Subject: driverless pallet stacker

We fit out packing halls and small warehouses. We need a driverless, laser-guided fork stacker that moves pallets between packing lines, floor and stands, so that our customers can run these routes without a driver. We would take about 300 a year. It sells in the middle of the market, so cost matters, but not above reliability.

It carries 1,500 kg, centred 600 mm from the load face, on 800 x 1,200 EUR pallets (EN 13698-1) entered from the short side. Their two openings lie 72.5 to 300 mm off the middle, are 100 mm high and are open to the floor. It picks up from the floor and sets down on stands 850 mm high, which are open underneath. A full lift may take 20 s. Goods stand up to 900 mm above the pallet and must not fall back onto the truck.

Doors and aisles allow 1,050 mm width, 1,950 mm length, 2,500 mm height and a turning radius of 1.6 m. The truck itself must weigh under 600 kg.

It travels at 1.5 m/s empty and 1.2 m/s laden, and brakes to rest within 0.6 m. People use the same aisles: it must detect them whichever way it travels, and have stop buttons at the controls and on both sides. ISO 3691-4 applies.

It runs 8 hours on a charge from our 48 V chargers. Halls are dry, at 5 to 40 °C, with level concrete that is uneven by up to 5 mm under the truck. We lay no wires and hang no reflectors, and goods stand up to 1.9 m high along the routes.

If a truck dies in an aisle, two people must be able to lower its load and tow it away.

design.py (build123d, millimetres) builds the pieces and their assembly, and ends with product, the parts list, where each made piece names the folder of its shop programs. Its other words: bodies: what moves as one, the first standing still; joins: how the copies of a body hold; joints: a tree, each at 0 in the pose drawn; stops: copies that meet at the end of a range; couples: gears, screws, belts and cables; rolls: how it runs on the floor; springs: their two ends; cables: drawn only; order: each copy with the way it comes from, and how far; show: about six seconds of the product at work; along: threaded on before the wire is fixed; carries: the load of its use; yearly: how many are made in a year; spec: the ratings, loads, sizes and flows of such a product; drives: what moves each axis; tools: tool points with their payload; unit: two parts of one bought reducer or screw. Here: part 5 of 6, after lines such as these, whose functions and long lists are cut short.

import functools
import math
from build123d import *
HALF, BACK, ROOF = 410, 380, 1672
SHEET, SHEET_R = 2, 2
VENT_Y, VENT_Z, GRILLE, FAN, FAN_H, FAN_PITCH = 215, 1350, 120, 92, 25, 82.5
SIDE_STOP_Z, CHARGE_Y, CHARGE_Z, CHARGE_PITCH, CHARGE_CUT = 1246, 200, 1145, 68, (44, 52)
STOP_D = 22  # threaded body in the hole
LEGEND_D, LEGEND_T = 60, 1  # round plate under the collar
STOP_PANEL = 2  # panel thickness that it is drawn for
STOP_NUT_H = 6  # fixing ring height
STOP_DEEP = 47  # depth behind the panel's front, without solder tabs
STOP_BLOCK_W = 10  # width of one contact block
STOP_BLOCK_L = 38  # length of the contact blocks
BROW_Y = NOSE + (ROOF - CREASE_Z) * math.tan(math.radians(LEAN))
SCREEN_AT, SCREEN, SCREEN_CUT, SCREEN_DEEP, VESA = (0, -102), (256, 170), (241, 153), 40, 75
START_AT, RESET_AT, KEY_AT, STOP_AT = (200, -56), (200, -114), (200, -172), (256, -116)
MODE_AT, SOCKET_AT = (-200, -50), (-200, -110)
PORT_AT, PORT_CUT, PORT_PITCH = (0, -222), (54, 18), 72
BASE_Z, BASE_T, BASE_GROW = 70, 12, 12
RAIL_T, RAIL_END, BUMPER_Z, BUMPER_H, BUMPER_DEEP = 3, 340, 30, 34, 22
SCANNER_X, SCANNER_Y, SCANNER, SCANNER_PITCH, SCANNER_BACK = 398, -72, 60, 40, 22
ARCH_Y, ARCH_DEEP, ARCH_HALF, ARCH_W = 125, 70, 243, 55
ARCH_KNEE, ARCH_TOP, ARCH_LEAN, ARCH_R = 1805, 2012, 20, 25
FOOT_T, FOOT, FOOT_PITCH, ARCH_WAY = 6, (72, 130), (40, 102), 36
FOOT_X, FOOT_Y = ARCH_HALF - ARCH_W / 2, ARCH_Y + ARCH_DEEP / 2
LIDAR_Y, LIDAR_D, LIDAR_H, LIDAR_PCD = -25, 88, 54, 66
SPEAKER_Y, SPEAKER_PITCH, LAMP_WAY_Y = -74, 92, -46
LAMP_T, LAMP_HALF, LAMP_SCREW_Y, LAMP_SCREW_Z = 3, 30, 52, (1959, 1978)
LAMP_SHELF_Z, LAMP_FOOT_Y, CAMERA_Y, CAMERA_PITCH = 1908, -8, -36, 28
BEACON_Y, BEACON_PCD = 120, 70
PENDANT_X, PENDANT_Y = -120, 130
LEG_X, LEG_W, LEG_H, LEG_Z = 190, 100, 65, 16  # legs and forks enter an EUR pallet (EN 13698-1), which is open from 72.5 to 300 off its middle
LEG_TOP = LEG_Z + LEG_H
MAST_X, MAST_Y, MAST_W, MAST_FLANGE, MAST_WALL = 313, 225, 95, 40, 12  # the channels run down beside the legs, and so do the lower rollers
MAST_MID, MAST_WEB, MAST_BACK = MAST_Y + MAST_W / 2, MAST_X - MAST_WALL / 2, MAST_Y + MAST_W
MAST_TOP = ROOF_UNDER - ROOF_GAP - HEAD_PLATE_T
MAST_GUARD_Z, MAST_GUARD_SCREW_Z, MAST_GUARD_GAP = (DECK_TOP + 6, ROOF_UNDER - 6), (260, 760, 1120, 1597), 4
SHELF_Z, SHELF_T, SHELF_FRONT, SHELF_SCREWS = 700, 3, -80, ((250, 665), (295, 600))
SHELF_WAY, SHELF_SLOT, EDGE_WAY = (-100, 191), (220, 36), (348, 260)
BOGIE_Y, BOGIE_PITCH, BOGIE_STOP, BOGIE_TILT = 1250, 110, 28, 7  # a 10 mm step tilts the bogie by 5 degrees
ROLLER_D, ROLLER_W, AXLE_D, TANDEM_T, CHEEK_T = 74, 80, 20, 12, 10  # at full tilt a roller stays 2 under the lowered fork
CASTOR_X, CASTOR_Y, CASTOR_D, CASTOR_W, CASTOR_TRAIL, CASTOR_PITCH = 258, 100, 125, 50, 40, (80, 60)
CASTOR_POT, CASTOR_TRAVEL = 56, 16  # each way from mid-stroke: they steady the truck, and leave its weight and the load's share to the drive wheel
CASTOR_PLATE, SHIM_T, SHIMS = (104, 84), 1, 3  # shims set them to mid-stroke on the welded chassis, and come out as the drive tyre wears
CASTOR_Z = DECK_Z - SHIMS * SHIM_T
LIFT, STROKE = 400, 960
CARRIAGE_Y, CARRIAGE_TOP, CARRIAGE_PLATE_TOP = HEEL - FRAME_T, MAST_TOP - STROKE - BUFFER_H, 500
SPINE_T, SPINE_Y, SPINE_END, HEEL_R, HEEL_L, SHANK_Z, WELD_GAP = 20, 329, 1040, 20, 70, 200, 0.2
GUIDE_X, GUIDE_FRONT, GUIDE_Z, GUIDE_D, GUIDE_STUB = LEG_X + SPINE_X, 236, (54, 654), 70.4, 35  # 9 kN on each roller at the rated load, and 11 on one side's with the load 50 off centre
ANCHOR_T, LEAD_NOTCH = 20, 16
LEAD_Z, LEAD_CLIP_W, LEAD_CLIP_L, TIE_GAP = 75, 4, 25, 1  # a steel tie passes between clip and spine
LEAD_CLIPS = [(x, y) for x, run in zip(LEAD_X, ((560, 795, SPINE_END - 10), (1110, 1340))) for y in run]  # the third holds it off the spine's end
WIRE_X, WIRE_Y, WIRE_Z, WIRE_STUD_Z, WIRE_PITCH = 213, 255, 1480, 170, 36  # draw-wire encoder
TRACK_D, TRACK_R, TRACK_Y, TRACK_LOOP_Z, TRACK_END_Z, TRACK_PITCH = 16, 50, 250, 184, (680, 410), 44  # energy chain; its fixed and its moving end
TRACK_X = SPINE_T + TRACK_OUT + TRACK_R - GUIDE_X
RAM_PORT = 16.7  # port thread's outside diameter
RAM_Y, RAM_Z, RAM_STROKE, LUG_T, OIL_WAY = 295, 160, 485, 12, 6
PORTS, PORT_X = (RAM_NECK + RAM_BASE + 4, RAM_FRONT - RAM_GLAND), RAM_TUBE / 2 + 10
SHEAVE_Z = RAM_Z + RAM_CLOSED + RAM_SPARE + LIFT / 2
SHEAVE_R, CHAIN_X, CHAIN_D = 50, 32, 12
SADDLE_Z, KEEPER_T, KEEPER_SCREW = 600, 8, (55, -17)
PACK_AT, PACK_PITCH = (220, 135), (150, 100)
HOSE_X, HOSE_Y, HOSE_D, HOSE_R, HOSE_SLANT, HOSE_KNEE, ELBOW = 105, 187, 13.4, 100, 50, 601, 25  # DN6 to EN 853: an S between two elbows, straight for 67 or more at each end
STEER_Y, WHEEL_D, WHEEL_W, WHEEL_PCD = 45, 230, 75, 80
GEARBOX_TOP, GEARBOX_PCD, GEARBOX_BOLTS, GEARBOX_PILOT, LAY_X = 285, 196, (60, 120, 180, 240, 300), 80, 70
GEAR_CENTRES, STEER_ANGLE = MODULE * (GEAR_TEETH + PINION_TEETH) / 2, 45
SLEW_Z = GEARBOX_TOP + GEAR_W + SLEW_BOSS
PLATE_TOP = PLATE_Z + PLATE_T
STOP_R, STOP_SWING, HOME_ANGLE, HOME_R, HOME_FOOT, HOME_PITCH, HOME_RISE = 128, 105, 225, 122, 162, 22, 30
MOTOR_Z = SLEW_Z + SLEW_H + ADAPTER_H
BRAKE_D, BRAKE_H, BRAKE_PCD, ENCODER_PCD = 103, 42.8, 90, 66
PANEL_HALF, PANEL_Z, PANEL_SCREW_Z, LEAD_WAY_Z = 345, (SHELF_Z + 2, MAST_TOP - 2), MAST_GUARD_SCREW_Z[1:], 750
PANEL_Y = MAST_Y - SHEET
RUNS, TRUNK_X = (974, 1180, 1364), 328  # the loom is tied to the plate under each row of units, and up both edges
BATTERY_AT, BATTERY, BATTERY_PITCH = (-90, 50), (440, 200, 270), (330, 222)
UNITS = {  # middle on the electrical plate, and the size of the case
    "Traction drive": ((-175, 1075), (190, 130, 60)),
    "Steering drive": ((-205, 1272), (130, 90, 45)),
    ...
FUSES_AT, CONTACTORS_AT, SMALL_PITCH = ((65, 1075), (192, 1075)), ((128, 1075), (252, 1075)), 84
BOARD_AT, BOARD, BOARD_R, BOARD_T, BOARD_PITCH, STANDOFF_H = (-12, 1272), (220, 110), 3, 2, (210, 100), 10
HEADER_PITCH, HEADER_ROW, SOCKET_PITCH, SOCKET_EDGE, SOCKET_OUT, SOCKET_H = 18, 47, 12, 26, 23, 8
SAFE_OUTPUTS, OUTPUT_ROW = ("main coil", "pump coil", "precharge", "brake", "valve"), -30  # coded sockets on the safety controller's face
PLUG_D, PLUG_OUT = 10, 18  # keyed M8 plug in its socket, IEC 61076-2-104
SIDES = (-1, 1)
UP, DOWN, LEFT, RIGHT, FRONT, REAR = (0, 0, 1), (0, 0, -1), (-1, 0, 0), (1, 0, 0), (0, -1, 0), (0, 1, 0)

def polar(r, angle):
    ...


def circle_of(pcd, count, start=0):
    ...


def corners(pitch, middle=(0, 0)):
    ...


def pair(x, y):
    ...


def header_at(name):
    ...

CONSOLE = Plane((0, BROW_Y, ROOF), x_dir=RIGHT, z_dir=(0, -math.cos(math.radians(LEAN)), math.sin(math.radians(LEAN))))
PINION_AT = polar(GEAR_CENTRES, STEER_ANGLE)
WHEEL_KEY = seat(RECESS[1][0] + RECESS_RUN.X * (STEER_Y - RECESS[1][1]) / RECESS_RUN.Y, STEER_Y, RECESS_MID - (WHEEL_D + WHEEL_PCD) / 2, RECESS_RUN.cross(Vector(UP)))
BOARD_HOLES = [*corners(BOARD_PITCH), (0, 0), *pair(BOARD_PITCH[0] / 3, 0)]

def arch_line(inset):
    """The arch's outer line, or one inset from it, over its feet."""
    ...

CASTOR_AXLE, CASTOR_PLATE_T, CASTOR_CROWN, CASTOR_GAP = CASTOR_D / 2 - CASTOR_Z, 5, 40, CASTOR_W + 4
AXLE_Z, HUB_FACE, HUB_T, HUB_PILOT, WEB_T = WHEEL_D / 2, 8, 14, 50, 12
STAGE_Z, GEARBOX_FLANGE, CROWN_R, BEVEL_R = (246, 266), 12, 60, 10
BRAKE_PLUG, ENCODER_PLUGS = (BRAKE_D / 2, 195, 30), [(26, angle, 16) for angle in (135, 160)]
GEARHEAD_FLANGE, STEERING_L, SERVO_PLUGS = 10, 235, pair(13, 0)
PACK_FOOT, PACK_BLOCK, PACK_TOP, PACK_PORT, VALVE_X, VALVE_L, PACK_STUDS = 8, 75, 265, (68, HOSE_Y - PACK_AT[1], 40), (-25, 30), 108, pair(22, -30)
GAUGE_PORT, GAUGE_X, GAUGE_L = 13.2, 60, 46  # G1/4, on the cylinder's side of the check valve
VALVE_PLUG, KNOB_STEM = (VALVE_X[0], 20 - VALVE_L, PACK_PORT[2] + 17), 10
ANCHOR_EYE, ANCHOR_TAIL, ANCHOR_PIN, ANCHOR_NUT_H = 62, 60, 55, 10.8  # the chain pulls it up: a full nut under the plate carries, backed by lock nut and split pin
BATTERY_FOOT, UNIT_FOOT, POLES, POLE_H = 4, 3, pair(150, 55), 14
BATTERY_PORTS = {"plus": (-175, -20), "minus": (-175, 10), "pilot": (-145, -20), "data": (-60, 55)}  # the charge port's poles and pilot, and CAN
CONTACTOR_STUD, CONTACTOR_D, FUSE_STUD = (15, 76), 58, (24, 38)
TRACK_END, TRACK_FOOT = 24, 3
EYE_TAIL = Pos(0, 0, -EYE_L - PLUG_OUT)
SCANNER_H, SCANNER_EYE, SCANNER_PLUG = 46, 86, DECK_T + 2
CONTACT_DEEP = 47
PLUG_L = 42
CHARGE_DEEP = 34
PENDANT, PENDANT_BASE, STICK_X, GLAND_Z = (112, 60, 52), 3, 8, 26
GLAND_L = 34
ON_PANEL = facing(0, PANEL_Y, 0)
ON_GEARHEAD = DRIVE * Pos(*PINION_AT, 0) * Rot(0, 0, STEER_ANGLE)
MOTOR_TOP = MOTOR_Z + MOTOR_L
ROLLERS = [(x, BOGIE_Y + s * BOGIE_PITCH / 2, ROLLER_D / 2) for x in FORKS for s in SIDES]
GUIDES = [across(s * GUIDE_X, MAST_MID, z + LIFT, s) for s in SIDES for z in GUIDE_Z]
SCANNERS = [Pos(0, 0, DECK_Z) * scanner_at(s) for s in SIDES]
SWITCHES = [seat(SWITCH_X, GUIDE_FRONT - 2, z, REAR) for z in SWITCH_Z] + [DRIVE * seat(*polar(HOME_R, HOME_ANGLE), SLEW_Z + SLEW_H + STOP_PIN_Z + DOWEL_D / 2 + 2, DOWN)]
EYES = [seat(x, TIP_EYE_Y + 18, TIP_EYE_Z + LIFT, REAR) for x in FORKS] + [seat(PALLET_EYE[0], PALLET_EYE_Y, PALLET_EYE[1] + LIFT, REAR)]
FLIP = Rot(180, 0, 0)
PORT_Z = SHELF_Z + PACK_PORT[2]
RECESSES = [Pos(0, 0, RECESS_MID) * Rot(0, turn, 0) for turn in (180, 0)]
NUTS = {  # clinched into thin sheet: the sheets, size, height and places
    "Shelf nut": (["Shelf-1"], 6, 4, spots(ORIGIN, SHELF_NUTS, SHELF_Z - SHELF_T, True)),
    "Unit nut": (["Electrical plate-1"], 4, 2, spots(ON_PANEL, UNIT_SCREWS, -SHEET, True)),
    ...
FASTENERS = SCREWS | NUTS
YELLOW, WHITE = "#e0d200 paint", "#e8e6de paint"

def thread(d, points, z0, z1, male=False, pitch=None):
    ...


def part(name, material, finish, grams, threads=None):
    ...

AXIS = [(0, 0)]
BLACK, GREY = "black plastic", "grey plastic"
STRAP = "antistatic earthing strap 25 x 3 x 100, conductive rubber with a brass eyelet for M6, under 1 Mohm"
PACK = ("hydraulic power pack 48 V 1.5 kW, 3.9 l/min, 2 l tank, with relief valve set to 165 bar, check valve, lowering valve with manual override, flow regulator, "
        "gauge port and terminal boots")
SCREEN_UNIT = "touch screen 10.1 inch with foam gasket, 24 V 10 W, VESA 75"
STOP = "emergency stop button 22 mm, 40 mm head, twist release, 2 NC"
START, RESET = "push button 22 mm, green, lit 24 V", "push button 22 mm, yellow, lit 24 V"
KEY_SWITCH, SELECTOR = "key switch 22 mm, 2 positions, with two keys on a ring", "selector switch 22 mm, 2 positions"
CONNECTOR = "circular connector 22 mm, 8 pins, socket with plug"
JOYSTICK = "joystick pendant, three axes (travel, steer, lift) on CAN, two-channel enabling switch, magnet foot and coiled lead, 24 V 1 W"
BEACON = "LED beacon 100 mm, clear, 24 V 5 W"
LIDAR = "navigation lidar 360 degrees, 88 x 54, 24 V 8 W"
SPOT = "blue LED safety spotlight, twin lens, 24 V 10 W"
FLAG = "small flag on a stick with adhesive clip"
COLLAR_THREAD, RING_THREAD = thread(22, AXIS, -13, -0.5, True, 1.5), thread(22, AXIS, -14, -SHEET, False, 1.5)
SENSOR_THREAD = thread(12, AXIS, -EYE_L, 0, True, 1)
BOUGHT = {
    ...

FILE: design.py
    "Photo eye": part("photoelectric sensor M12 with M8 plug and test input, 24 V", "brass", "chrome", 25, SENSOR_THREAD),
    "Proximity switch": part("inductive proximity switch M12 with M8 plug, 4 mm, 24 V", "brass", "chrome", 25, SENSOR_THREAD),
    "Power pack": part(PACK, "aluminium", "dark grey paint", 11000,
                       [{"male": False, "d": RAM_PORT, "pitch": 1.337, "from": [-PACK_PORT[0], *PACK_PORT[1:]], "to": [12 - PACK_PORT[0], *PACK_PORT[1:]]},
                        {"male": False, "d": GAUGE_PORT, "pitch": 1.337, "from": [GAUGE_X, 0, PACK_PORT[2]], "to": [GAUGE_X - 13, 0, PACK_PORT[2]]},
                        {"male": False, "d": 8, "pitch": 1.25, "from": [VALVE_X[0], -VALVE_L, PACK_PORT[2]], "to": [VALVE_X[0], KNOB_STEM + 2 - VALVE_L, PACK_PORT[2]]}]),
    "Lowering knob": part(PACK, "aluminium", "red paint", 20, thread(8, AXIS, 0, -KNOB_STEM, True)),
    "Pressure sensor": part("two-channel safety pressure sensor 0 to 250 bar, G1/4, 2 x 4-20 mA, 24 V", "stainless steel", "steel", 120, thread(GAUGE_PORT, AXIS, 0, -12, True, 1.337)),
    "Battery": part("lithium iron phosphate battery 48 V 105 Ah (16 cells, 5.4 kWh) with isolator, protection board, thermistor, CAN, terminal boots, "
                    "and a charge port fused at 50 A that only the charger's pilot closes", "steel", "#23406e paint", 40000),
    "Traction drive": part("servo drive 48 V, 40 A, 120 A peak, CAN, safe torque off", "aluminium", "black anodised aluminium", 1500),
    "Steering drive": part("servo drive 48 V, 12 A, 36 A peak, CAN, safe torque off", "aluminium", "black anodised aluminium", 550),
    "Converter": part("DC converter 48 V to 24 V, 15 A, fused", "aluminium", "aluminium", 650),
    "Computer": part("fanless navigation computer 24 V 25 W with inertial sensor, CAN and Ethernet", "aluminium", "dark grey paint", 1400),
    "Radio": part("WLAN client and Ethernet switch 24 V 6 W", "steel", "grey paint", 350),
    "Safety controller": part("two-channel safety controller with speed monitor, 22 ports, two of their inputs 4-20 mA, five pulse-tested two-pole outputs of 2 A with fast decay, CAN, 24 V 5 W",
                              "PC", "#e0b000 plastic", 650),
    "Precharge relay": part("precharge relay 48 V 10 A with 22 ohm 25 W resistor, coil 24 V", "aluminium", "aluminium", 150),
    "Main fuse": part("covered fuse holder with 100 A main fuse and 15 A control fuse, 80 V", "PA6-GF30", BLACK, 110),
    "Steering fuse": part("covered fuse holder with 30 A steering fuse and 5 A precharge fuse, 80 V", "PA6-GF30", BLACK, 100),
    "Contactor": part("DC contactor 48 V 100 A with mirror contact and terminal boots, coil 24 V", "PA6-GF30", GREY, 380),
    "Grommet": part("cable grommet for a 16 hole in 2 mm sheet, bore 11", "rubber EPDM", "black rubber", 1.5),
    "Hose grommet": part("grommet for a 32 hole in 3 mm sheet, bore 27", "rubber EPDM", "black rubber", 4),
    "Bulkhead grommet": part("grommet for a 40 hole in 6 mm plate, bore 35", "rubber EPDM", "black rubber", 7),
    "Deck grommet": part("grommet for a 24 hole in 8 mm plate, bore 19", "rubber EPDM", "black rubber", 4),
    "Base grommet": part("grommet for a 24 hole in 12 mm plate, bore 19", "rubber EPDM", "black rubber", 5),
    "Blind grommet": part("blind grommet for a 22 hole in 3 mm sheet", "rubber EPDM", "black rubber", 3),
    "Fixed track end": part("fixed end bracket for a 16 mm energy chain, bend radius 50", "PA6-GF30", BLACK, 22),
    "Moving track end": part("moving end bracket for a 16 mm energy chain, bend radius 50", "PA6-GF30", BLACK, 22),
    "Earthing strap": part(STRAP, "rubber EPDM", "black rubber", 9),
    "Strap eyelet": part(STRAP, "brass", "brass", 3),
    "Lead clip": part("weld-on cable tie mount 25 x 4", "steel", WHITE, 4),
    "Arch grommet": part("cable grommet for a 36 hole in 4 mm sheet, bore 31", "rubber EPDM", "black rubber", 5),
    "Edge trim": part("edge protection strip for 3 mm sheet, cut to 480", "rubber EPDM", "black rubber", 14),
    "Wire encoder": part("draw-wire encoder 1500 mm, absolute, CAN, 24 V 2 W", "aluminium", "aluminium", 420, thread(4, [(0, s * WIRE_PITCH / 2) for s in SIDES], 0, -10)),
    "Wire stud": part("stud M6 for the eye of a draw wire", "steel", "zinc steel", 26, thread(6, AXIS, 0, -10, True)),
    "Standoff": {"bought": "STANDOFF M3x12"},
    "Grille": part("louvred filter grille 120 x 120 for a 92 mm fan, with M4 brass inserts", "ABS", "#d4d6d2 plastic", 70, thread(4, corners((FAN_PITCH, FAN_PITCH)), 0, 8.2)),
    "Fan": part("axial fan 92 x 92 x 25, 24 V 3 W, 87 m3/h", "PBT-GF30", BLACK, 95),
    "Fan guard": part("wire finger guard for a 92 mm fan", "steel", "chrome", 28),
    "Charging socket": part("charging socket 50 A with two pilot contacts and flap", "PC", BLACK, 140, thread(4, [(0, s * CHARGE_PITCH / 2) for s in SIDES], 0, 10)),
    "Legend plate": part("round plate 60 for a 22 mm emergency stop button", "PVC", "#e0d200 plastic", 3),
    "Stop collar": part(STOP, "PA6", "chrome", 14, COLLAR_THREAD),
    "Stop head": part(STOP, "PA6", "red plastic", 14),
    "Stop nut": part(STOP, "PA6", GREY, 4, thread(STOP_D, AXIS, -STOP_PANEL - STOP_NUT_H, -STOP_PANEL, pitch=1.5)),
    "Stop contacts": part(STOP, "PA6", GREY, 28),
    "Magnet": part("pot magnet 25 x 7 with screw hole, 29 N", "steel", "chrome", 22),
    "Cover pin": part("tapered locating pin 8 x 14, M5", "steel", "zinc steel", 10, thread(5, AXIS, 0, -6, True)),
    "Screen case": part(SCREEN_UNIT, "aluminium", "aluminium", 1100, thread(4, corners((VESA, VESA)), -SCREEN_DEEP, 10 - SCREEN_DEEP)),
    "Screen bezel": part(SCREEN_UNIT, "glass", BLACK, 50),
    "Screen glass": part(SCREEN_UNIT, "glass", "#6c7c88 plastic", 110),
    "Service port": part("USB and Ethernet service port with chrome flap", "zinc", "chrome", 90, thread(3, pair(PORT_PITCH / 2, 0), 0, 5.5)),
    "Start collar": part(START, "zinc", "chrome", 25, COLLAR_THREAD),
    "Start cap": part(START, "PC", "#1d8a3c plastic", 4),
    "Reset collar": part(RESET, "zinc", "chrome", 25, COLLAR_THREAD),
    "Reset cap": part(RESET, "PC", "#d8b820 plastic", 4),
    "Key collar": part(KEY_SWITCH, "zinc", BLACK, 30, COLLAR_THREAD),
    "Key": part(KEY_SWITCH, "brass", "chrome", 14),
    "Key ring": part(KEY_SWITCH, "steel", "chrome", 0.6),
    "Spare key": part(KEY_SWITCH, "brass", "chrome", 9),
    "Selector collar": part(SELECTOR, "zinc", "chrome", 25, COLLAR_THREAD),
    "Selector knob": part(SELECTOR, "PA6", BLACK, 8),
    **{f"{name} contacts": part(unit, "PA6", GREY, 32, RING_THREAD) for name, unit in (("Start", START), ("Reset", RESET), ("Key", KEY_SWITCH), ("Selector", SELECTOR))},
    "Pendant socket": part(CONNECTOR, "PA6", BLACK, 18, COLLAR_THREAD),
    "Pendant plug": part(CONNECTOR, "PA6", BLACK, 22),
    "Socket nut": part(CONNECTOR, "brass", "chrome", 8, thread(22, AXIS, -SHEET - 5, -SHEET, False, 1.5)),
    "Pendant box": part(JOYSTICK, "steel", YELLOW, 320, thread(22, [(STICK_X, 0)], PENDANT[2], PENDANT[2] - 12, pitch=1.5)
                        + [{"male": False, "d": 16, "pitch": 1.5, "from": [0, -PENDANT[1] / 2, GLAND_Z], "to": [0, 10 - PENDANT[1] / 2, GLAND_Z]}]),
    "Pendant magnet": part(JOYSTICK, "ferrite magnet", BLACK, 70),
    "Joystick": part(JOYSTICK, "PA6", BLACK, 90, thread(22, AXIS, 0, -10, True, 1.5)),
    "Pendant gland": part(JOYSTICK, "PA6", BLACK, 10, thread(16, AXIS, 0, -8, True, 1.5)),
    "Beacon base": part(BEACON, "ABS", BLACK, 150, thread(4, circle_of(BEACON_PCD, 3, 90), 0, 12)),
    "Beacon lamp": part(BEACON, "PC", "#aeb6bc plastic", 60),
    "Beacon dome": part(BEACON, "PC", "clear", 70),
    "Aerial": part("WLAN rod aerial 2.4 and 5 GHz, M8 stud", "TPE", BLACK, 35, thread(8, AXIS, 0, -12, True)),
    "Flag stick": part(FLAG, "PS", "white plastic", 5),
    "Flag": part(FLAG, "fabric", "#c01818 fabric", 4),
    "Lidar case": part(LIDAR, "aluminium", BLACK, 330, thread(4, circle_of(LIDAR_PCD, 3, 90), 0, 10)),
    "Lidar window": part(LIDAR, "PC", "#1c7f9c plastic", 40),
    "Speaker": part("voice alarm speaker 24 V 10 W", "ABS", BLACK, 260),
    "Spotlight": part(SPOT, "aluminium", "black paint", 520, thread(6, [(0, LAMP_FOOT_Y)], LAMP_SHELF_Z + LAMP_T, LAMP_SHELF_Z + LAMP_T + 12)),
    "Spotlight lens": part(SPOT, "PC", "#1020e8 plastic", 45),
    "Camera": part("depth camera for obstacles, USB 5 V 3 W", "aluminium", BLACK, 140, thread(4, pair(CAMERA_PITCH / 2, 0), 0, -10)),
}


def each(name, *numbers):
    """Copies of a piece: all of a fastener, or those numbered."""
    return [f"{name}-{k}" for k in numbers or range(1, len(FASTENERS[name][3]) + 1)]


def one(*names):
    return [f"{name}-1" for name in names]


def both(*names):
    return [f"{name}-{k}" for name in names for k in (1, 2)]


def four(*names):
    return [f"{name}-{k}" for name in names for k in (1, 2, 3, 4)]


def of_side(k, count):
    """Numbers of the left (1) or right (2) half of so many copies."""
    return range((k - 1) * count // 2 + 1, k * count // 2 + 1)


HANDS = ((1, "left"), (2, "right"))
CLIPS_ON = {k: each("Lead clip", *of_side(k, 2 * len(LEAD_CLIPS))) for k, _ in HANDS}

bodies = {
    "chassis": one("Base plate"),
    "swivel": one("Slewing inner ring", "Ring gear", "Gearbox case", "Motor adapter", "Steering pin", "Traction stator", "Brake body", "Brake lever", "Encoder case")
    + [c for name in ("Gear", "Gearbox", "Adapter", "Motor", "Brake", "Encoder") for c in each(f"{name} screw")],
    "pinion": one("Steering shaft", "Pinion", "Pinion screw"),
    "rotor": one("Traction rotor", "Gearbox input", "Brake disc", "Encoder disc", "Hub screw"),
    "layshaft": one("Gearbox layshaft"),
    "wheel": one("Gearbox output", "Wheel centre", "Tyre") + each("Wheel screw"),
    "ram": one("Cylinder rod", "Sheave shaft") + both("Chain guard") + each("Pin circlip", 3, 4),
    "carriage": one("Carriage plate", "Anchor bar", "Top bar", "Wire stud", "Moving track end") + both("Roller plate", "Fork spine", "Heel block", "Fork", "Fork nose", "Eye plate")
    + four("Guide stub", "Guide cap") + each("Roller screw") + CLIPS_ON[1] + CLIPS_ON[2] + each("Photo eye", 1, 2, 3) + each("Sensor nut", 1, 2, 3)
    + [c for name in ("Track screw", "Chain anchor", "Anchor nut", "Anchor locknut", "Split pin") for c in each(name, 3, 4)] + each("Anchor nut", 7, 8)
    + four("Backrest post") + one("Backrest rail") + each("Backrest screw"),
    **{f"guide roller {k}": each("Guide roller", k) for k in (1, 2, 3, 4)},
    **{f"load roller {k}": each("Load roller", k) for k in (1, 2, 3, 4)},
    **{f"{hand} sheave": each("Chain sheave", k) + each("Sheave bush", k) for k, hand in HANDS},
    **{f"{hand} plunger": each("Castor plunger", k) for k, hand in HANDS},
    **{f"{hand} castor": each("Castor fork", k) for k, hand in HANDS},
    **{f"{hand} castor wheel": each("Castor wheel", k) for k, hand in HANDS},
    **{f"{hand} bogie": [c for name in ("Tandem plate", "Bogie bush", "Roller axle", "Roller bearings") for c in each(name, 2 * k - 1, 2 * k)] + each("Axle screw", *range(4 * k - 3, 4 * k + 1)) for k, hand in HANDS},
}


def joint(name, kind, on, at, axis, moves=None, **more):
    return {"name": name, "type": kind, "on": on, "moves": moves or name, "at": list(at), "axis": list(axis), **more}


LIFT_RANGE = [-LIFT, STROKE - LIFT]
joints = [
    joint("steer", "hinge", "chassis", (0, STEER_Y, SLEW_Z), UP, "swivel", range=[-90, 90]),
    joint("pinion", "hinge", "chassis", (PINION_AT[0], STEER_Y + PINION_AT[1], PLATE_TOP), UP),
    joint("traction", "hinge", "swivel", (0, STEER_Y, AXLE_Z), RIGHT, "wheel"),
    joint("layshaft", "hinge", "swivel", (LAY_X, STEER_Y, STAGE_Z[0]), UP),
    joint("rotor", "hinge", "swivel", (0, STEER_Y, MOTOR_Z), UP),
    joint("lift", "slide", "chassis", (0, MAST_MID, LIFT + GUIDE_Z[0]), UP, "carriage", range=LIFT_RANGE),
    joint("ram", "slide", "chassis", (0, RAM_Y, SHEAVE_Z), UP, range=[end / 2 for end in LIFT_RANGE]),
    *[joint(f"guide roller {k}", "hinge", "carriage", tuple(at.position), RIGHT) for k, at in enumerate(GUIDES, 1)],
    *[j for (k, hand), s in zip(HANDS, SIDES) for j in (
        joint(f"{hand} sheave", "hinge", "ram", (s * CHAIN_X, RAM_Y, SHEAVE_Z), RIGHT),
        joint(f"{hand} plunger", "slide", "chassis", (s * CASTOR_X, CASTOR_Y, CASTOR_Z), UP, range=[-CASTOR_TRAVEL, CASTOR_TRAVEL]),
        joint(f"{hand} castor", "hinge", f"{hand} plunger", (s * CASTOR_X, CASTOR_Y, CASTOR_Z - CASTOR_CROWN), UP),
        joint(f"{hand} castor wheel", "hinge", f"{hand} castor", (s * CASTOR_X, CASTOR_Y + CASTOR_TRAIL, CASTOR_D / 2), RIGHT),
        joint(f"{hand} bogie", "hinge", "chassis", (s * LEG_X, BOGIE_Y, ROLLER_D / 2), RIGHT, range=[-BOGIE_TILT, BOGIE_TILT]),
        *[joint(f"load roller {n}", "hinge", f"{hand} bogie", ROLLERS[n - 1], RIGHT) for n in (2 * k - 1, 2 * k)])],
]


def joined(how, first, others):
    return [[first, other, how] for other in others]


STANDOFFS = each("Standoff", *range(1, len(BOARD_HOLES) + 1))
WALL = {1: "Left wall-1", 2: "Right wall-1"}
joins = [  # welds are MIG fillets; the sheet of arch and head is TIG welded and ground flush
    *joined("weld", "Bulkhead-1", one("Base plate", "Deck", "Cross tube", "Saddle") + both("Bulkhead doubler", "Leg", "Leg sole", "Cross cap", "Mast channel", "Drive cheek", "Saddle rib") + four("Leg web")),
    *joined("weld", "Cross tube-1", both("Leg", "Cross cap", "Cylinder lug", "Saddle rib") + each("Leg web", 2, 3)),
    *joined("weld", "Saddle-1", both("Saddle rib")),
    *joined("weld", "Skirt-1", one("Base plate", "Deck")),
    *joined("weld", "Base plate-1", both("Recess wall", "Mast gusset", "Jack pad")),
    *joined("weld", "Deck-1", both("Recess wall", "Mast gusset", "Drive cheek")),
    *joined("weld", "Carriage plate-1", one("Anchor bar", "Top bar") + both("Roller plate", "Fork spine", "Heel block", "Fork")),
    *joined("weld", "Top bar-1", both("Roller plate", "Fork spine")),
    *joined("weld", "Anchor bar-1", both("Fork spine")),
    *[j for k in (1, 2) for j in (
        *[[f"{flange}-{k}", f"{name}-{n}", "weld"] for flange in ("Leg", "Leg sole") for name in ("Leg web", "Leg cheek") for n in of_side(k, 4)],
        *joined("weld", f"Mast tie-{k}", [f"Leg-{k}", f"Cross cap-{k}", f"Leg web-{3 * k - 2}"]),
        [f"Leg-{k}", f"Cross cap-{k}", "weld"],
        *joined("weld", f"Mast channel-{k}", [f"Mast gusset-{k}", f"Mast tie-{k}"]),
        *joined("weld", f"Fork-{k}", [f"Fork nose-{k}", f"Fork spine-{k}", f"Roller plate-{k}", *CLIPS_ON[k]]),
        *joined("weld", f"Heel block-{k}", [f"Fork spine-{k}", f"Roller plate-{k}"]),
        [f"Fork nose-{k}", f"Eye plate-{k}", "weld"],
        *joined("weld", f"Roller plate-{k}", each("Guide stub", 2 * k - 1, 2 * k)),
        *joined("weld", f"Arch cheek-{k}", one("Arch back", "Arch lining") + both("Arch foot")),
        [f"Drive cheek-{k}", f"Mount dowel-{k}", "press"],
        ["Arch seat-1", f"Foot dowel-{k}", "press"],
        [f"Chain sheave-{k}", f"Sheave bush-{k}", "press"],
        *joined("glue", "Front cover-1", [f"Cover tab-{k}", f"Pull cup-{k}"]),
        [f"Flag stick-{k}", WALL[k], "glue"])],
    *[j for k in (1, 2, 3, 4) for j in (["Front cover-1", f"Cover bracket-{k}", "glue"], [f"Cover bracket-{k}", f"Magnet-{k}", "magnet"])],
    *[[sheets[k * len(sheets) // len(places)], f"{name}-{k + 1}", "press"] for name, (sheets, _, _, places) in NUTS.items() for k in range(len(places))],
    *joined("press", "Electrical plate-1", STANDOFFS),
    *joined("press", "Drive plate-1", both("Stop dowel")),
    *[[plate, bush, "press"] for plate, bush in zip(four("Tandem plate"), four("Bogie bush"))],
    *joined("weld", "Backrest rail-1", four("Backrest post")),
    ["Motor adapter-1", "Steering pin-1", "press"],
    *joined("weld", "Roof-1", one("Arch seat") + both("Console rib")),
    *joined("weld", "Arch seat-1", one("Stay lug") + both("Console rib")),
    *joined("linked", "Key ring-1", one("Key", "Spare key")),
    *joined("weld", "Arch cheek-1", one("Head floor") + both("Lamp cheek")),
    ["Arch cheek-2", "Head floor-1", "weld"],
    *joined("weld", "Head lid-1", one("Head wrap", "Lidar cap")),
    *joined("weld", "Lamp shelf-1", both("Lamp arm")),
    *joined("glue", "Head plate-1", both("Lift buffer")),
    ["Bumper rail-1", "Safety edge-1", "glue"],
    ["Roof-1", "Pendant magnet-1", "magnet"],
]


def put(copies, way=None, travel=80):
    return {"put": copies, **({"from": [round(v, 4) for v in way], "travel": travel} if way else {})}


def along(copies, *moves):
    return {"put": copies, "path": [list(move) for move in moves]}


def group(name, *steps):
    return {"group": name, "steps": list(steps)}


def driven(name, *numbers, travel=None):
    """Steps that drive screws or press nuts in along their own axes, one step for each direction."""
    ways = {}
    for copy in each(name, *numbers):
        ways.setdefault(tuple(round(v, 4) for v in Plane(FASTENERS[name][3][int(copy.rpartition("-")[2]) - 1]).z_dir), []).append(copy)
    return [put(copies, way, travel or FASTENERS[name][2] + 12) for way, copies in ways.items()]


OUTWARD, INWARD = tuple(CONSOLE.z_dir), tuple(-CONSOLE.z_dir)
OUT = {1: LEFT, 2: RIGHT}
IN = {1: RIGHT, 2: LEFT}
order = [
    # Chassis
    put(one("Bulkhead")),
    put(one("Cross tube"), REAR),
    put(both("Cylinder lug"), UP),
    *[step for k in (1, 2) for step in (
        group(f"leg {k}", put([f"Leg sole-{k}"]), put(each("Leg web", *of_side(k, 4)), UP), put([f"Leg-{k}"], UP)), put([f"@leg {k}"], OUT[k]))],
    put(each("Leg cheek", 1, 3), LEFT, 30), put(each("Leg cheek", 2, 4), RIGHT, 30),
    put(both("Cross cap"), UP),
    *[put([f"Mast tie-{k}"], OUT[k], 120) for k in (1, 2)],
    *[put([f"Mast channel-{k}"], OUT[k]) for k in (1, 2)],
    *[put([f"Mast gusset-{k}"], OUT[k]) for k in (1, 2)],
    put(both("Saddle rib"), REAR, 120), put(one("Saddle"), REAR),
    put(one("Base plate"), FRONT, 200), put(both("Jack pad"), DOWN), put(both("Bulkhead doubler"), DOWN),
    put(both("Recess wall"), UP, 40),
    put(one("Deck"), FRONT, 200),
    put(both("Drive cheek"), FRONT, 40),
    put(one("Skirt"), UP, 200),
    # Wheels
    group("castors", put(both("Castor plate", "Castor plunger", "Castor spring", "Castor fork", "Castor wheel")), *[put(each("Castor shim", 2 * k + 1, 2 * k + 2), FRONT, 100) for k in range(SHIMS)]),
    put(["@castors"], DOWN, 320), *driven("Castor screw", travel=200),
    *[step for k in (1, 2) for step in (
        group(f"bogie {k}", put(each("Tandem plate", 2 * k - 1)), put(each("Bogie bush", 2 * k - 1), LEFT, 30), put(each("Roller axle", 2 * k - 1, 2 * k), RIGHT, 30),
              put(each("Roller bearings", 2 * k - 1, 2 * k) + each("Load roller", 2 * k - 1, 2 * k), RIGHT, 110),
              group(f"tandem {k}", put(each("Tandem plate", 2 * k)), put(each("Bogie bush", 2 * k), RIGHT, 30)), put([f"@tandem {k}"], RIGHT, 30),
              *driven("Axle screw", *range(4 * k - 3, 4 * k + 1))),
        put([f"@bogie {k}"], UP, 100), put([f"Bogie pin-{k}"], OUT[k], 150))],
    put(each("Bogie circlip", 1, 3), LEFT, 30), put(each("Bogie circlip", 2, 4), RIGHT, 30), *driven("Bogie screw"),
    put(one("Earthing strap", "Strap eyelet"), REAR), *driven("Strap screw"),
    put(one("Deck grommet"), UP, 30), put(one("Base grommet"), DOWN, 30), put(one("Bulkhead grommet"), FRONT, 30),
    *[put([f"Blind grommet-{k}"], Plane(at * WHEEL_KEY).z_dir, 60) for k, at in enumerate(RECESSES, 1)],
    # Drive unit
    group("steering servo", put(one("Steering servo", "Steering shaft")), put(one("Pinion"), DOWN), put(one("Pinion screw"), (*polar(-1, STEER_ANGLE), 0), 20)),
    group("drive",
          put(one("Drive plate")), put(both("Stop dowel"), UP, 30),
          put(one("Slewing outer ring", "Slewing inner ring"), DOWN), *driven("Slewing screw"),
          put(one("Ring gear"), DOWN), *driven("Gear screw"), put(one("Gear guard"), DOWN), *driven("Guard screw"),
          put(one("Gearbox case", "Gearbox input", "Gearbox layshaft", "Gearbox output"), DOWN, 120), *driven("Gearbox screw"),
          put(one("Wheel centre", "Tyre"), LEFT, 120), *driven("Wheel screw"),
          put(one("Motor adapter"), UP), *driven("Adapter screw"), put(one("Steering pin"), (*polar(1, HOME_ANGLE), 0), 40),
          put(one("Traction stator", "Traction rotor"), UP), *driven("Motor screw", travel=230),
          put(one("Brake body", "Brake disc", "Brake lever"), UP, 100), *driven("Brake screw"),
          put(one("Encoder case", "Encoder disc"), UP), *driven("Encoder screw"), put(one("Hub screw"), LEFT, 70),
          put(["@steering servo"], UP, 100), *driven("Gearhead screw"),
          group("home switch", put(one("Home bracket")), put(each("Proximity switch", 3), UP), put(each("Sensor nut", 7), UP), put(each("Sensor nut", 8), DOWN, 20)),
          put(["@home switch"], UP), *driven("Bracket screw")),
    put(both("Mount dowel"), UP, 30), put(["@drive"], UP, 560), *driven("Mount screw"),
    # Lift
    group("anchors", put(each("Chain anchor", 1, 2)), put(each("Anchor nut", 1, 2), DOWN, 50)),
    put(["@anchors"], UP, 1000), *[along(copies, (0, 0, -50), (0, 1100, 0)) for copies in (each("Anchor nut", 5, 6), both("Anchor locknut"))], put(both("Split pin"), REAR),
    group("cylinder", put(one("Cylinder barrel", "Cylinder rod")), put(one("Burst valve", "Breather"), RIGHT, 30)),
    along(["@cylinder"], (0, 0, 70), (0, 1100, 0)),
    put(one("Cylinder pin"), REAR), put(["Pin circlip-1"], FRONT, 15), put(["Pin circlip-2"], REAR, 15),
    put(one("Cylinder keeper"), REAR, 100), *driven("Keeper screw", travel=950),
    put(each("Proximity switch", 1), REAR, 66), put(each("Sensor nut", 4), FRONT, 55),
    put(one("Fixed track end"), REAR), *driven("Track screw", 1, 2),
    group("carriage",
          put(one("Carriage plate")), put(one("Anchor bar", "Top bar"), FRONT), put(both("Fork spine"), DOWN, 420), put(both("Heel block"), FRONT), put(both("Roller plate"), DOWN, 690),
          put(both("Fork"), UP), put(both("Fork nose"), REAR), put(both("Eye plate") + CLIPS_ON[1] + CLIPS_ON[2], DOWN),
          *[put(each(name, 2 * k - 1, 2 * k), OUT[k], 30) for name in ("Guide stub", "Guide roller", "Guide cap") for k in (1, 2)], *driven("Roller screw"), put(one("Wire stud"), LEFT, 30),
          put(one("Moving track end"), RIGHT, 30), *driven("Track screw", 3, 4), put(each("Photo eye", 1, 2, 3), REAR), put(each("Sensor nut", 1, 2, 3), FRONT, 60),
          group("carriage anchors", put(each("Chain anchor", 3, 4)), put(each("Anchor nut", 3, 4), DOWN, 50)),
          put(["@carriage anchors"], UP, 100), put(each("Anchor nut", 7, 8), DOWN, 60), put(each("Anchor locknut", 3, 4), DOWN, 60), put(each("Split pin", 3, 4), REAR)),
    put(["@carriage"], UP, 1280),
    along(one("Sheave shaft"), (110, 0, 0), (0, 0, 600)),
    *[step for k, s in zip((1, 2), SIDES) for step in (
        group(f"sheave {k}", put([f"Chain sheave-{k}"]), put([f"Sheave bush-{k}"], IN[k], 40)),
        *[along([copy], (70 * s, 0, 0), (0, 0, 600)) for copy in (f"@sheave {k}", f"Chain guard-{k}", f"Pin circlip-{k + 2}")])],  # then the chains are pinned to their anchors, and the nuts set so that both carry alike
    # Power and controls
    group("shelf", put(one("Shelf")), *driven("Shelf nut"), put(one("Hose grommet", "Edge trim"), UP, 20)),
    put(["@shelf"], FRONT, 400), *driven("Shelf screw"),
    put(one("Power pack", "Lowering knob"), UP, 200), *driven("Pack screw"), put(one("Pump elbow"), LEFT, 30), put(one("Pressure sensor"), RIGHT),
    put(one("Battery"), UP), *driven("Battery screw"),
    group("electrics",
          put(one("Electrical plate")), *driven("Unit nut"), put(STANDOFFS, REAR, 20),
          put(one(*UNITS, "Main fuse", "Steering fuse", "Grommet") + both("Contactor"), FRONT, 30), *driven("Unit screw"), put(one("Wire encoder"), REAR, 30), *driven("Wire screw"),
          put(one("Control board"), FRONT), *driven("Board screw"),
          put(each("Proximity switch", 2), FRONT), put(each("Sensor nut", 5), FRONT), put(each("Sensor nut", 6), REAR, 20)),
    put(["@electrics"], UP, 980), *driven("Panel screw"),
    group("head plate", put(one("Head plate")), put(both("Lift buffer"), DOWN, 20)),
    put(["@head plate"], UP), *driven("Mast screw"),
    # Skirt fittings
    along(both("Scanner case", "Scanner hood"), (0, 0, -SCANNER_PLUG - 1), (0, -100, 0)), *driven("Scanner screw"),
    put(one("Bumper rail"), DOWN), *driven("Rail screw"), put(one("Safety edge"), DOWN),
    # Cabinet
    *[step for k, wall in ((1, "Left wall"), (2, "Right wall")) for step in (
        group(wall.lower(), put(one(wall)), *driven("Wall nut", *of_side(k, len(NUTS["Wall nut"][3]))), put(each("Legend plate", k + 1), OUT[k], 20),
              put(each("Grille", k) + each("Stop collar", k + 1) + each("Stop head", k + 1), OUT[k], 30),
              put(each("Fan", k) + each("Stop nut", k + 1), IN[k], 30), put(each("Fan guard", k) + each("Stop contacts", k + 1), IN[k], 30), *driven("Fan screw", *range(4 * k - 3, 4 * k + 1)),
              put(each("Magnet", 2 * k - 1, 2 * k) + each("Cover pin", 2 * k - 1, 2 * k), FRONT, 20), *driven("Magnet screw", 2 * k - 1, 2 * k),
              *([put(one("Charging socket"), LEFT), *driven("Socket screw")] if k == 1 else [])),
        along([f"@{wall.lower()}"], (0, 0, 70), (150 * OUT[k][0], 0, 0)))],
    *driven("Wall screw"),
    *[step for k, s in zip((1, 2), SIDES) for step in (
        along([f"Mast guard-{k}"], (0, 8, 0), (-25 * s, 0, 0), (0, 60, 0), (200 * s, 0, 0)), *driven("Side screw", *of_side(k, 2 * len(MAST_GUARD_SCREW_Z))))],
    group("roof",
          put(one("Roof")), put(both("Console rib"), (0, 0.6, -0.8)), group("seat", put(one("Arch seat")), put(one("Stay lug"), REAR)), put(["@seat"], DOWN),
          put(both("Foot dowel"), UP, 30), put(one("Legend plate"), OUTWARD, 20),
          put(one("Screen case", "Screen bezel", "Screen glass"), OUTWARD), put(one("Screen clamp"), INWARD), *driven("Screen screw"),
          put(one("Service port"), OUTWARD), *driven("Port screw"),
          put(one("Start collar", "Start cap", "Reset collar", "Reset cap", "Key collar", "Key", "Key ring", "Spare key", "Selector collar", "Selector knob", "Stop collar", "Stop head", "Pendant socket", "Pendant plug"), OUTWARD, 30),
          put(one("Start contacts", "Reset contacts", "Key contacts", "Selector contacts", "Stop nut", "Socket nut"), INWARD, 20), put(one("Stop contacts"), INWARD, 20),
          put(one("Beacon base", "Beacon lamp", "Beacon dome") + both("Aerial"), UP, 30), *driven("Beacon screw"), put(both("Aerial nut"), DOWN, 20)),
    put(["@roof"], UP, 300), *driven("Roof screw"),
    along(one("Roof stay"), (0, 0, -5), (0, 200, 0)), *driven("Stay screw"),  # its length is set with the walls plumb
    group("backrest", put(one("Backrest rail")), put(four("Backrest post"), DOWN)),
    put(["@backrest"], REAR, 200), *driven("Backrest screw", travel=60),
    # Arch and head
    group("head", put(one("Head wrap")), put(one("Head lid"), UP), put(one("Lidar cap"), UP), put(one("Lidar case", "Lidar window"), FRONT, 120), *driven("Lidar screw")),
    group("lamp", put(one("Lamp shelf")), put(both("Lamp arm"), UP), *driven("Arm nut"), put(one("Camera"), DOWN), *driven("Camera screw"), put(one("Spotlight", "Spotlight lens"), UP), *driven("Lamp screw")),
    group("arch",
          put(one("Arch cheek")), put(one("Arch back", "Arch lining"), REAR), put(["Arch cheek-2"], REAR), put(both("Arch foot"), DOWN),
          group("head floor", put(one("Head floor")), *driven("Head nut")), put(["@head floor"], UP), put(both("Lamp cheek"), FRONT),
          put(each("Grommet", 2) + one("Arch grommet"), UP, 20), put(one("Speaker"), UP), *driven("Speaker screw"), put(["@head"], UP, 150), *driven("Head screw"), put(["@lamp"], FRONT, 60), *driven("Arm screw")),
    put(["@arch"], UP), *driven("Foot screw"),
    group("tabs", put(both("Cover tab")), *driven("Cover nut")),
    group("cover", put(one("Front cover")), put(four("Cover bracket") + both("Pull cup"), REAR, 60), put(["@tabs"], REAR, 60)),
    put(["@cover"], FRONT, 200), *driven("Cover screw"),
    put(one("Pendant box", "Pendant magnet", "Joystick", "Pendant gland"), UP),
    *[put([f"Flag stick-{k}", f"Flag-{k}"], OUT[k], 30) for k in (1, 2)],
]


def wire(d, finish, *way):
    """A cable by its corners, bent to over three diameters. A name among them is the body that carries the points after it."""
    body, marks = "chassis", []
    for item in way:
        if isinstance(item, str):
            body = item
        elif not marks or (Vector(item) - marks[-1][1]).length > 0.1:
            marks.append((body, Vector(item)))
    runs = [(b - a).normalized() for (_, a), (_, b) in zip(marks, marks[1:])]
    through = [(*marks[0], runs[0])]
    for (body, corner), before, after in zip(marks[1:], runs, runs[1:]):
        back = 3.3 * d * math.tan(math.radians(before.get_angle(after)) / 2)
        through += [(body, corner - before * back, before), (body, corner + after * back, after)] if back > 0.5 else [(body, corner, after)]
    return cable(d, finish, through + [(*marks[-1], runs[-1])])


def cable(d, finish, through):
    return {"d": d, "finish": finish, "through": [[body, [round(v, 1) for v in at], [round(v, 3) for v in run]] for body, at, run in through]}


def link(d, finish, y, start, end):
    """A power lead from one tail to another, in its own plane before the units: first up or down, then across."""
    (ax, _, az), (bx, _, bz) = start[-1], end[-1]
    knee = [(ax, y, bz)] if min(abs(ax - bx), abs(az - bz)) > 7 * d else []
    return wire(d, finish, *start, (ax, y, az), *knee, (bx, y, bz), *end[::-1])


def loom(lane, d, finish, start, end):
    """From one tail into the nearest run of the loom, by a trunk to another run if need be, and out to the other tail."""
    (ax, ay, az), (bx, by, bz), off = start[-1], end[-1], (lane % 3 - 1) * LANE
    first, last = [min(RUNS, key=lambda run: abs(run - z)) + off for z in (az, bz)]
    if abs(ax) >= TRUNK_X:
        first = last
    trunk = [(math.copysign(TRUNK_X + off, ax + bx), PANEL_Y - 2 * LANE - lane % 7 * LANE, z) for z in (first, last) if first != last]
    return wire(d, finish, *start, (ax, max(ay, RUN_Y), first), *trunk, (bx, max(by, RUN_Y), last), *end[::-1])


def tail(at, *moves):
    points = [Vector(at)]
    for move in moves:
        points.append(points[-1] + Vector(move))
    return [tuple(p) for p in points]


def socket(name, k, row=-1):
    (x, z), (w, h, _) = UNITS[name]
    return tail((x - w / 2 + SOCKET_EDGE + k * SOCKET_PITCH, PANEL_Y - SOCKET_OUT, z + row * (h / 2 + SOCKET_H)))


def below(name, k):
    return tail(*socket(name, k), (0, 0, -28))


def safety(k, row=-1):
    return socket("Safety controller", k, row)


def safe_output(name):
    (x, z), (_, _, d) = UNITS["Safety controller"]
    return tail((x + (2 * SAFE_OUTPUTS.index(name) - len(SAFE_OUTPUTS) + 1) * SOCKET_PITCH, PANEL_Y - d - SOCKET_H, z + OUTPUT_ROW), (0, -48, 0))


def header(name):
    x, z = header_at(name)
    return tail((BOARD_AT[0] + x, PANEL_Y - STANDOFF_H - BOARD_T - 4, BOARD_AT[1] + z), (0, -21, 0))


def out_of(place, by=25):
    """A lead that leaves a plug along its axis."""
    return [tuple((place * Pos(0, 0, z)).position) for z in (0, by)]


def behind(at, deep=CONTACT_DEEP):
    return [tuple(CONSOLE.from_local_coords((*at, -deep - out))) for out in (0, 25)]


def riser(x, z):
    """Up through the slot in the shelf."""
    return [(x, SHELF_WAY[1], z), (x, SHELF_WAY[1], RUNS[0] - 60)]


def on_swivel(r, angle, z):
    x, y = polar(r, angle)
    return x, y + STEER_Y, z


def from_swivel(plug, z, hang, low, x):
    """From a plug on the motor's tail, in a loop that gives for the steering, to the slot in the shelf."""
    r, angle, z = plug[0] + PLUG_OUT, plug[1], plug[2] + z
    return ["swivel", on_swivel(r, angle, z), on_swivel(r + 24, angle, z), "chassis", (*hang, z), (*hang, low), *riser(x, low)]


def down_arch(off):
    """From the head through the crown and down the right leg of the arch."""
    foot, knee, crown = [(x, FOOT_Y + off, z + ROOF + FOOT_T) for x, z in arch_line(ARCH_W / 2)[:3]]
    return [(0, FOOT_Y + off, ARCH_TOP + 40), (0, *crown[1:]), crown, knee, (*foot[:2], MAST_TOP - 24)]


def to_head(x, z, *start):
    """From lamp or camera up through the head's floor."""
    return [*[(x, *at) for at in start], (x, FOOT_Y + LAMP_WAY_Y, z), (x, FOOT_Y + LAMP_WAY_Y, ARCH_TOP + 40)]


def over_sheave(x):
    return [("ram", (x, RAM_Y - SHEAVE_R, SHEAVE_Z), UP), ("ram", (x, RAM_Y, SHEAVE_Z + SHEAVE_R), REAR), ("ram", (x, RAM_Y + SHEAVE_R, SHEAVE_Z), DOWN)]


def chain(x):
    return cable(CHAIN_D, "blackened steel", [("chassis", (x, RAM_Y - SHEAVE_R, SADDLE_Z + ANCHOR_T + ANCHOR_EYE), UP), *over_sheave(x),
                                              ("carriage", (x, RAM_Y + SHEAVE_R, LIFT + LEG_TOP + ANCHOR_T + ANCHOR_EYE), DOWN)])


def track_loop(x=0, y=0):
    """The energy chain's bend travels half as far as the carriage, as the ram does."""
    x, y, z = TRACK_X + x, TRACK_Y + y, TRACK_LOOP_Z + LIFT / 2
    return [("ram", (x + TRACK_R, y, z), DOWN), ("ram", (x, y, z - TRACK_R), LEFT), ("ram", (x - TRACK_R, y, z), UP)]


def energy_chain():
    return cable(TRACK_D, BLACK, [("chassis", (TRACK_X + TRACK_R, TRACK_Y, TRACK_END_Z[0] - TRACK_END / 2), DOWN), *track_loop(),
                                  ("carriage", (TRACK_X - TRACK_R, TRACK_Y, LIFT + TRACK_END_Z[1] - TRACK_END / 2), UP)])


def carriage_lead(lane, start, *onward):
    """From the loom through the energy chain, and along the back of the carriage under its top bar."""
    dx, dy = polar(2.4, 120 * lane)
    fixed, moving, y, z = TRACK_X + TRACK_R + dx, TRACK_X - TRACK_R + dx, TRACK_Y + dy, LEAD_WAY_Z + dy
    down = loom(lane, 4, SIGNAL, start, [(fixed, y, TRACK_END_Z[0] - TRACK_END), (fixed, y, z), *riser(fixed, z)])
    up = wire(4, SIGNAL, "carriage", (moving, y, LIFT + TRACK_END_Z[1] - TRACK_END), (moving, y, LEAD_TOP), *onward)
    return cable(4, SIGNAL, down["through"] + track_loop(dx, dy) + up["through"])


def along_fork(x):
    """Down through the heel block, and under the fork by its clips to the sensor in its tip."""
    (first, _), (second, last), z = LEAD_CLIPS[0], LEAD_CLIPS[-1], LIFT + LEAD_Z
    return [(x - first + LEAD_NOTCH / 2, LEAD_Y, LEAD_TOP), (x - first, LEAD_Y, z), (x - first, SPINE_END + 12, z), (x - second, SPINE_END + 24, z), (x - second, last + 30, z),
            *out_of(EYES[x > 0] * EYE_TAIL * FLIP)[::-1]]


def hose():  # DN6 to EN 853, 225 bar, bent at its least radius
    back = HOSE_R * math.tan(math.radians(HOSE_SLANT / 2))
    slant = Vector(0, *polar(1, HOSE_SLANT - 90))
    upper = Vector(HOSE_X, HOSE_Y, HOSE_KNEE)
    lower = upper + slant * (RAM_Y - HOSE_Y) / slant.Y
    way = [((HOSE_X, HOSE_Y, PORT_Z - ELBOW), DOWN), (upper + (0, 0, back), DOWN), (upper + slant * back, slant), (lower - slant * back, slant), (lower - (0, 0, back), DOWN),
           ((HOSE_X, RAM_Y, RAM_Z + PORTS[0] + ELBOW), DOWN)]
    return cable(HOSE_D, "black rubber", [("chassis", at, run) for at, run in way])


def coiled_lead():
    spine, turns, r = Spline((-134, -62, ROOF - 25), (-160, -70, ROOF - 47), (-172, -90, ROOF - 105), (-208, -106, ROOF - 174), (-236, -129, ROOF - 249)), 30, 11.5
    coil = []
    for k in range(4 * turns + 1):
        at = k / (4 * turns)
        ring = Plane(spine.position_at(at), x_dir=spine.tangent_at(at).cross(Vector(REAR)), z_dir=spine.tangent_at(at))
        coil.append(("chassis", ring.from_local_coords((*polar(r, 90 * k), 0)), ring.from_local_coords((*polar(1, 90 * k + 90), 0.12)) - ring.origin))
    plug = CONSOLE.from_local_coords((*SOCKET_AT, PLUG_L))
    return cable(3.6, SIGNAL, [("chassis", (PENDANT_X, PENDANT_Y - PENDANT[1] / 2 - GLAND_L, ROOF + GLAND_Z), FRONT), ("chassis", (PENDANT_X, BROW_Y, ROOF + 10), (0, -0.94, -0.34)), *coil,
                               ("chassis", (-200, -165, ROOF - 235), (0.6, 0, 0.8)), ("chassis", (-190, -160, ROOF - 165), (-0.3, 0.3, 0.9)), ("chassis", (plug.X - 6, plug.Y - 38, plug.Z - 24), UP), ("chassis", plug, INWARD)])


RUN_Y, LANE, LOOP_Z = 175, 4, 480
LEAD_Y, LEAD_TOP = CARRIAGE_Y - LEAD_NOTCH + 5, LIFT + CARRIAGE_PLATE_TOP - ANCHOR_T - LEAD_NOTCH / 2
PLUS, MINUS, MOTOR_LEAD, SIGNAL, DATA = "red rubber", "black rubber", "orange rubber", "black rubber", "grey rubber"
ON_BATTERY = Pos(*BATTERY_AT, SHELF_Z + BATTERY[2] + POLE_H)
BATTERY_MINUS, BATTERY_PLUS = [out_of(ON_BATTERY * Pos(*at), 30) for at in POLES]
PORT = {name: out_of(ON_BATTERY * Pos(*at), 30) for name, at in BATTERY_PORTS.items()}
PUMP_MINUS, PUMP_PLUS = [tail((PACK_AT[0] + x, PACK_AT[1] + y, SHELF_Z + PACK_TOP + POLE_H), (0, 0, 30)) for x, y in PACK_STUDS]
FUSE_IN, CONTROL_FUSE, FUSE_OUT = [out_of(ON_PANEL * Pos(*FUSES_AT[0], FUSE_STUD[1]) * Pos(0, k * FUSE_STUD[0]), 20) for k in (-1, 0, 1)]
STEER_IN, PRECHARGE_FUSE, STEER_OUT = [out_of(ON_PANEL * Pos(*FUSES_AT[1], FUSE_STUD[1]) * Pos(0, k * FUSE_STUD[0]), 20) for k in (-1, 0, 1)]
MAIN_IN, MAIN_OUT, PUMP_IN, PUMP_OUT = [tail((x + s * CONTACTOR_STUD[0], PANEL_Y - CONTACTOR_STUD[1], z)) for x, z in CONTACTORS_AT for s in SIDES]
MAIN_COIL, MAIN_MIRROR, PUMP_COIL, PUMP_MIRROR = [tail((x + s * 7, PANEL_Y - 40, z + CONTACTOR_D / 2 + 6), (0, 0, 25)) for x, z in CONTACTORS_AT for s in SIDES]
CHARGE = {name: tail((CHARGE_DEEP - HALF, CHARGE_Y + y, CHARGE_Z + z), (out, 0, 0))
          for name, y, z, out in (("plus", -8, 12, 42), ("minus", -8, -12, 30), ("pilot", 10, 12, 56), ("plugged", 10, -12, 30))}
SIDE_STOPS = [tail((s * (HALF + LEGEND_T - STOP_DEEP + 8), VENT_Y - STOP_BLOCK_W / 2, SIDE_STOP_Z + STOP_BLOCK_L / 2), (0, 0, 25)) for s in SIDES]
FAN_LEADS = [tail((s * (HALF - 15), VENT_Y - FAN / 2, VENT_Z + 25), (0, -22, 0), (-50 * s, 0, 0)) for s in SIDES]
SCANNER_LEADS = [[*tail((at * Pos(0, SCANNER_BACK, SCANNER_PLUG)).position, (0, 0, 38), (-30 * s, 30, 50)), (350 * s, 195, 600), (350 * s, 195, 800)] for s, at in zip(SIDES, SCANNERS)]
EDGE_LEAD = [*tail((HALF + BASE_GROW + RAIL_T + BUMPER_DEEP / 2, RAIL_END, BUMPER_Z + BUMPER_H / 2), (0, 22, 0), (-60, 0, 0)),
             (*EDGE_WAY, BUMPER_Z + BUMPER_H / 2), (*EDGE_WAY, 330), (356, 200, 500), (356, 200, 800)]
DOWN_LEAD, UP_LEAD, HOME_LEAD = [out_of(at * EYE_TAIL * FLIP, 20) for at in SWITCHES]
SERVO_LEADS = [out_of(ON_GEARHEAD * Pos(*at, PLATE_TOP + STEERING_L + PLUG_OUT), up) for at, up in zip(SERVO_PLUGS, (62, 40))]
MOTOR_X, ENCODER_X = socket("Traction drive", 9)[0][0], socket("Traction drive", 7)[0][0]

# Rails
#   48 V, 100 A   battery and its isolator, main fuse; feeds the main contactor and, by the 15 A control fuse, the converter and the precharge relay
#   48 V switched from the main contactor, which closes once the precharge relay has filled the drives' capacitors: traction drive (40 A, 120 A for 3 s),
#                 pump contactor and pump (45 A) and the second fuse holder, all 16 mm2; from that, by 30 A and 4 mm2 the steering drive (12 A, 36 A for 3 s),
#                 and by 5 A and 2.5 mm2 the precharge relay's return (2.5 A at most)
#   charge, 50 A  from the socket to the battery's own fused port, which is dead until the charger's pilot closes it; the other pilot contact holds the stop circuit open
#   24 V, 15 A    converter, started by the key; control board (fused 10 A), and from it, each by a fuse of its own, computer, radio, lidar, screen, draw-wire encoder,
#                 pendant, safety controller (3 A, fused 4 A), lamps, fans, sensors; the safety controller feeds its scanners and sensors from limited outputs
#   24 V stopped  five outputs of the safety controller, 2 A each: both contactor coils (0.25 A), precharge relay, brake (1 A), lowering valve (0.75 A). One channel breaks plus
#                 and the other the return, both are pulse tested and read back, and each load has its own lead: no single short or failed switch keeps one on, or goes unseen
# Loads and inputs
#   traction motor: traction drive, 3 x 10 mm2, loop over the steering sweep; its encoder: one output to that drive, one to the safety controller; its brake is released by current
#   steering servo and its absolute encoder: steering drive; pump motor: pump contactor
#   contactor coils, precharge relay, brake, lowering valve: safe outputs, which the computer asks for over CAN; fans, beacon, spotlight, speaker: board outputs; start, top switch, pallet eye: board inputs
#   safety controller: three stop buttons (2 NC each), two scanners, safety edge, both fork-tip eyes, reset, selector, the pendant's enabling switch, charging pilot,
#   both contactors' mirror contacts, the brake's release monitor, wheel speed and direction, both channels of the lift's pressure sensor, home switch (straight ahead),
#   travelling-height switch; it has a lead to each drive's safe torque off
#   lidar: Ethernet switch in the radio; camera, screen, service port: computer; drives, battery, board, safety controller, pendant and draw-wire encoder: CAN
# Stops
#   The drive wheel is rigid and the castors are sprung, so it presses with 2.4 kN empty and 5.1 kN laden. The lift stands at 9 bar empty and 133 laden: the safety controller allows
#   1.5 m/s only while both pressure channels read 4 to 16 bar (forks off the legs, under 90 kg on them), else 1.2 m/s, and 0.3 m/s forks first, steered or above travelling height.
#   At a stop it watches the traction drive brake, at 2.3 m/s2 empty and 1.5 m/s2 laden (0.5 m either way), and then drops its outputs and both drives' torque.
#   The spring brake alone pulls 1.8 kN: it stops the laden truck in 0.8 m, and doesn't pitch the empty one.
#   Without power, and with the front cover off, the red knob lets the load down, the brake's lever frees the wheel, and the drive cheeks' eyes take a tow strap.
# Leads other than PLUS and MINUS are multicore and carry their own return; the ties that hold the loom to the holes in the plate aren't drawn
LEADS = [
    # Supply
    (4, PLUS, CONTROL_FUSE, socket("Precharge relay", 0)),
    (4, PLUS, PRECHARGE_FUSE, socket("Precharge relay", 1)),
    (4, SIGNAL, safe_output("precharge"), socket("Precharge relay", 2)),
    (5, PLUS, STEER_OUT, socket("Steering drive", 1)),
    (5, SIGNAL, behind(KEY_AT), socket("Converter", 1)),
    (6, SIGNAL, header("24 V in"), socket("Converter", 0)),
    (5, DATA, PORT["data"], socket("Traction drive", 6)),
    # Drive unit
    (5, SIGNAL, from_swivel(BRAKE_PLUG, MOTOR_TOP, (-145, 30), LOOP_Z - 45, -178), safe_output("brake")),
    (7, MOTOR_LEAD, [*SERVO_LEADS[0], *riser(-25, SERVO_LEADS[0][1][2])], socket("Steering drive", 6)),
    (6, DATA, [*SERVO_LEADS[1], *riser(-10, SERVO_LEADS[1][1][2])], socket("Steering drive", 4)),
    (5, DATA, socket("Traction drive", 4), socket("Steering drive", 2)),
    (5, DATA, socket("Steering drive", 3), socket("Computer", 0)),
    # Lift
    (4, SIGNAL, MAIN_COIL, safe_output("main coil")),
    (4, SIGNAL, PUMP_COIL, safe_output("pump coil")),
    (5, SIGNAL, [*tail(Vector(*PACK_AT, SHELF_Z + PLUG_OUT) + VALVE_PLUG, (0, 0, 25), (145, 0, 0)), (340, 195, PORT_Z + 60), (340, 195, 900)], safe_output("valve")),
    (4, SIGNAL, UP_LEAD, header("lift up")),
    (5, DATA, tail((WIRE_X, MAST_Y - 14, WIRE_Z), (0, -20, 0)), header("draw wire")),
    # Stop circuit
    (6, SIGNAL, header("safety"), safety(0)),
    (5, SIGNAL, socket("Traction drive", 11), safety(1)),
    (5, SIGNAL, socket("Steering drive", 5), safety(2)),
    (6, DATA, from_swivel(ENCODER_PLUGS[1], MOTOR_TOP + BRAKE_H, (-150, 55), LOOP_Z - 15, -169), safety(3)),
    (4, SIGNAL, [*HOME_LEAD, (*HOME_LEAD[1][:2], 682), *riser(-105, 682)], safety(4)),
    (4, SIGNAL, [*DOWN_LEAD, (*DOWN_LEAD[1][:2], 620), *riser(-195, 650)], safety(5)),
    (4, SIGNAL, PUMP_MIRROR, safety(8)),
    (4, SIGNAL, MAIN_MIRROR, safety(9)),
    (4, SIGNAL, CHARGE["plugged"], safety(10)),
    (5, DATA, socket("Computer", 1), safety(0, 1)),
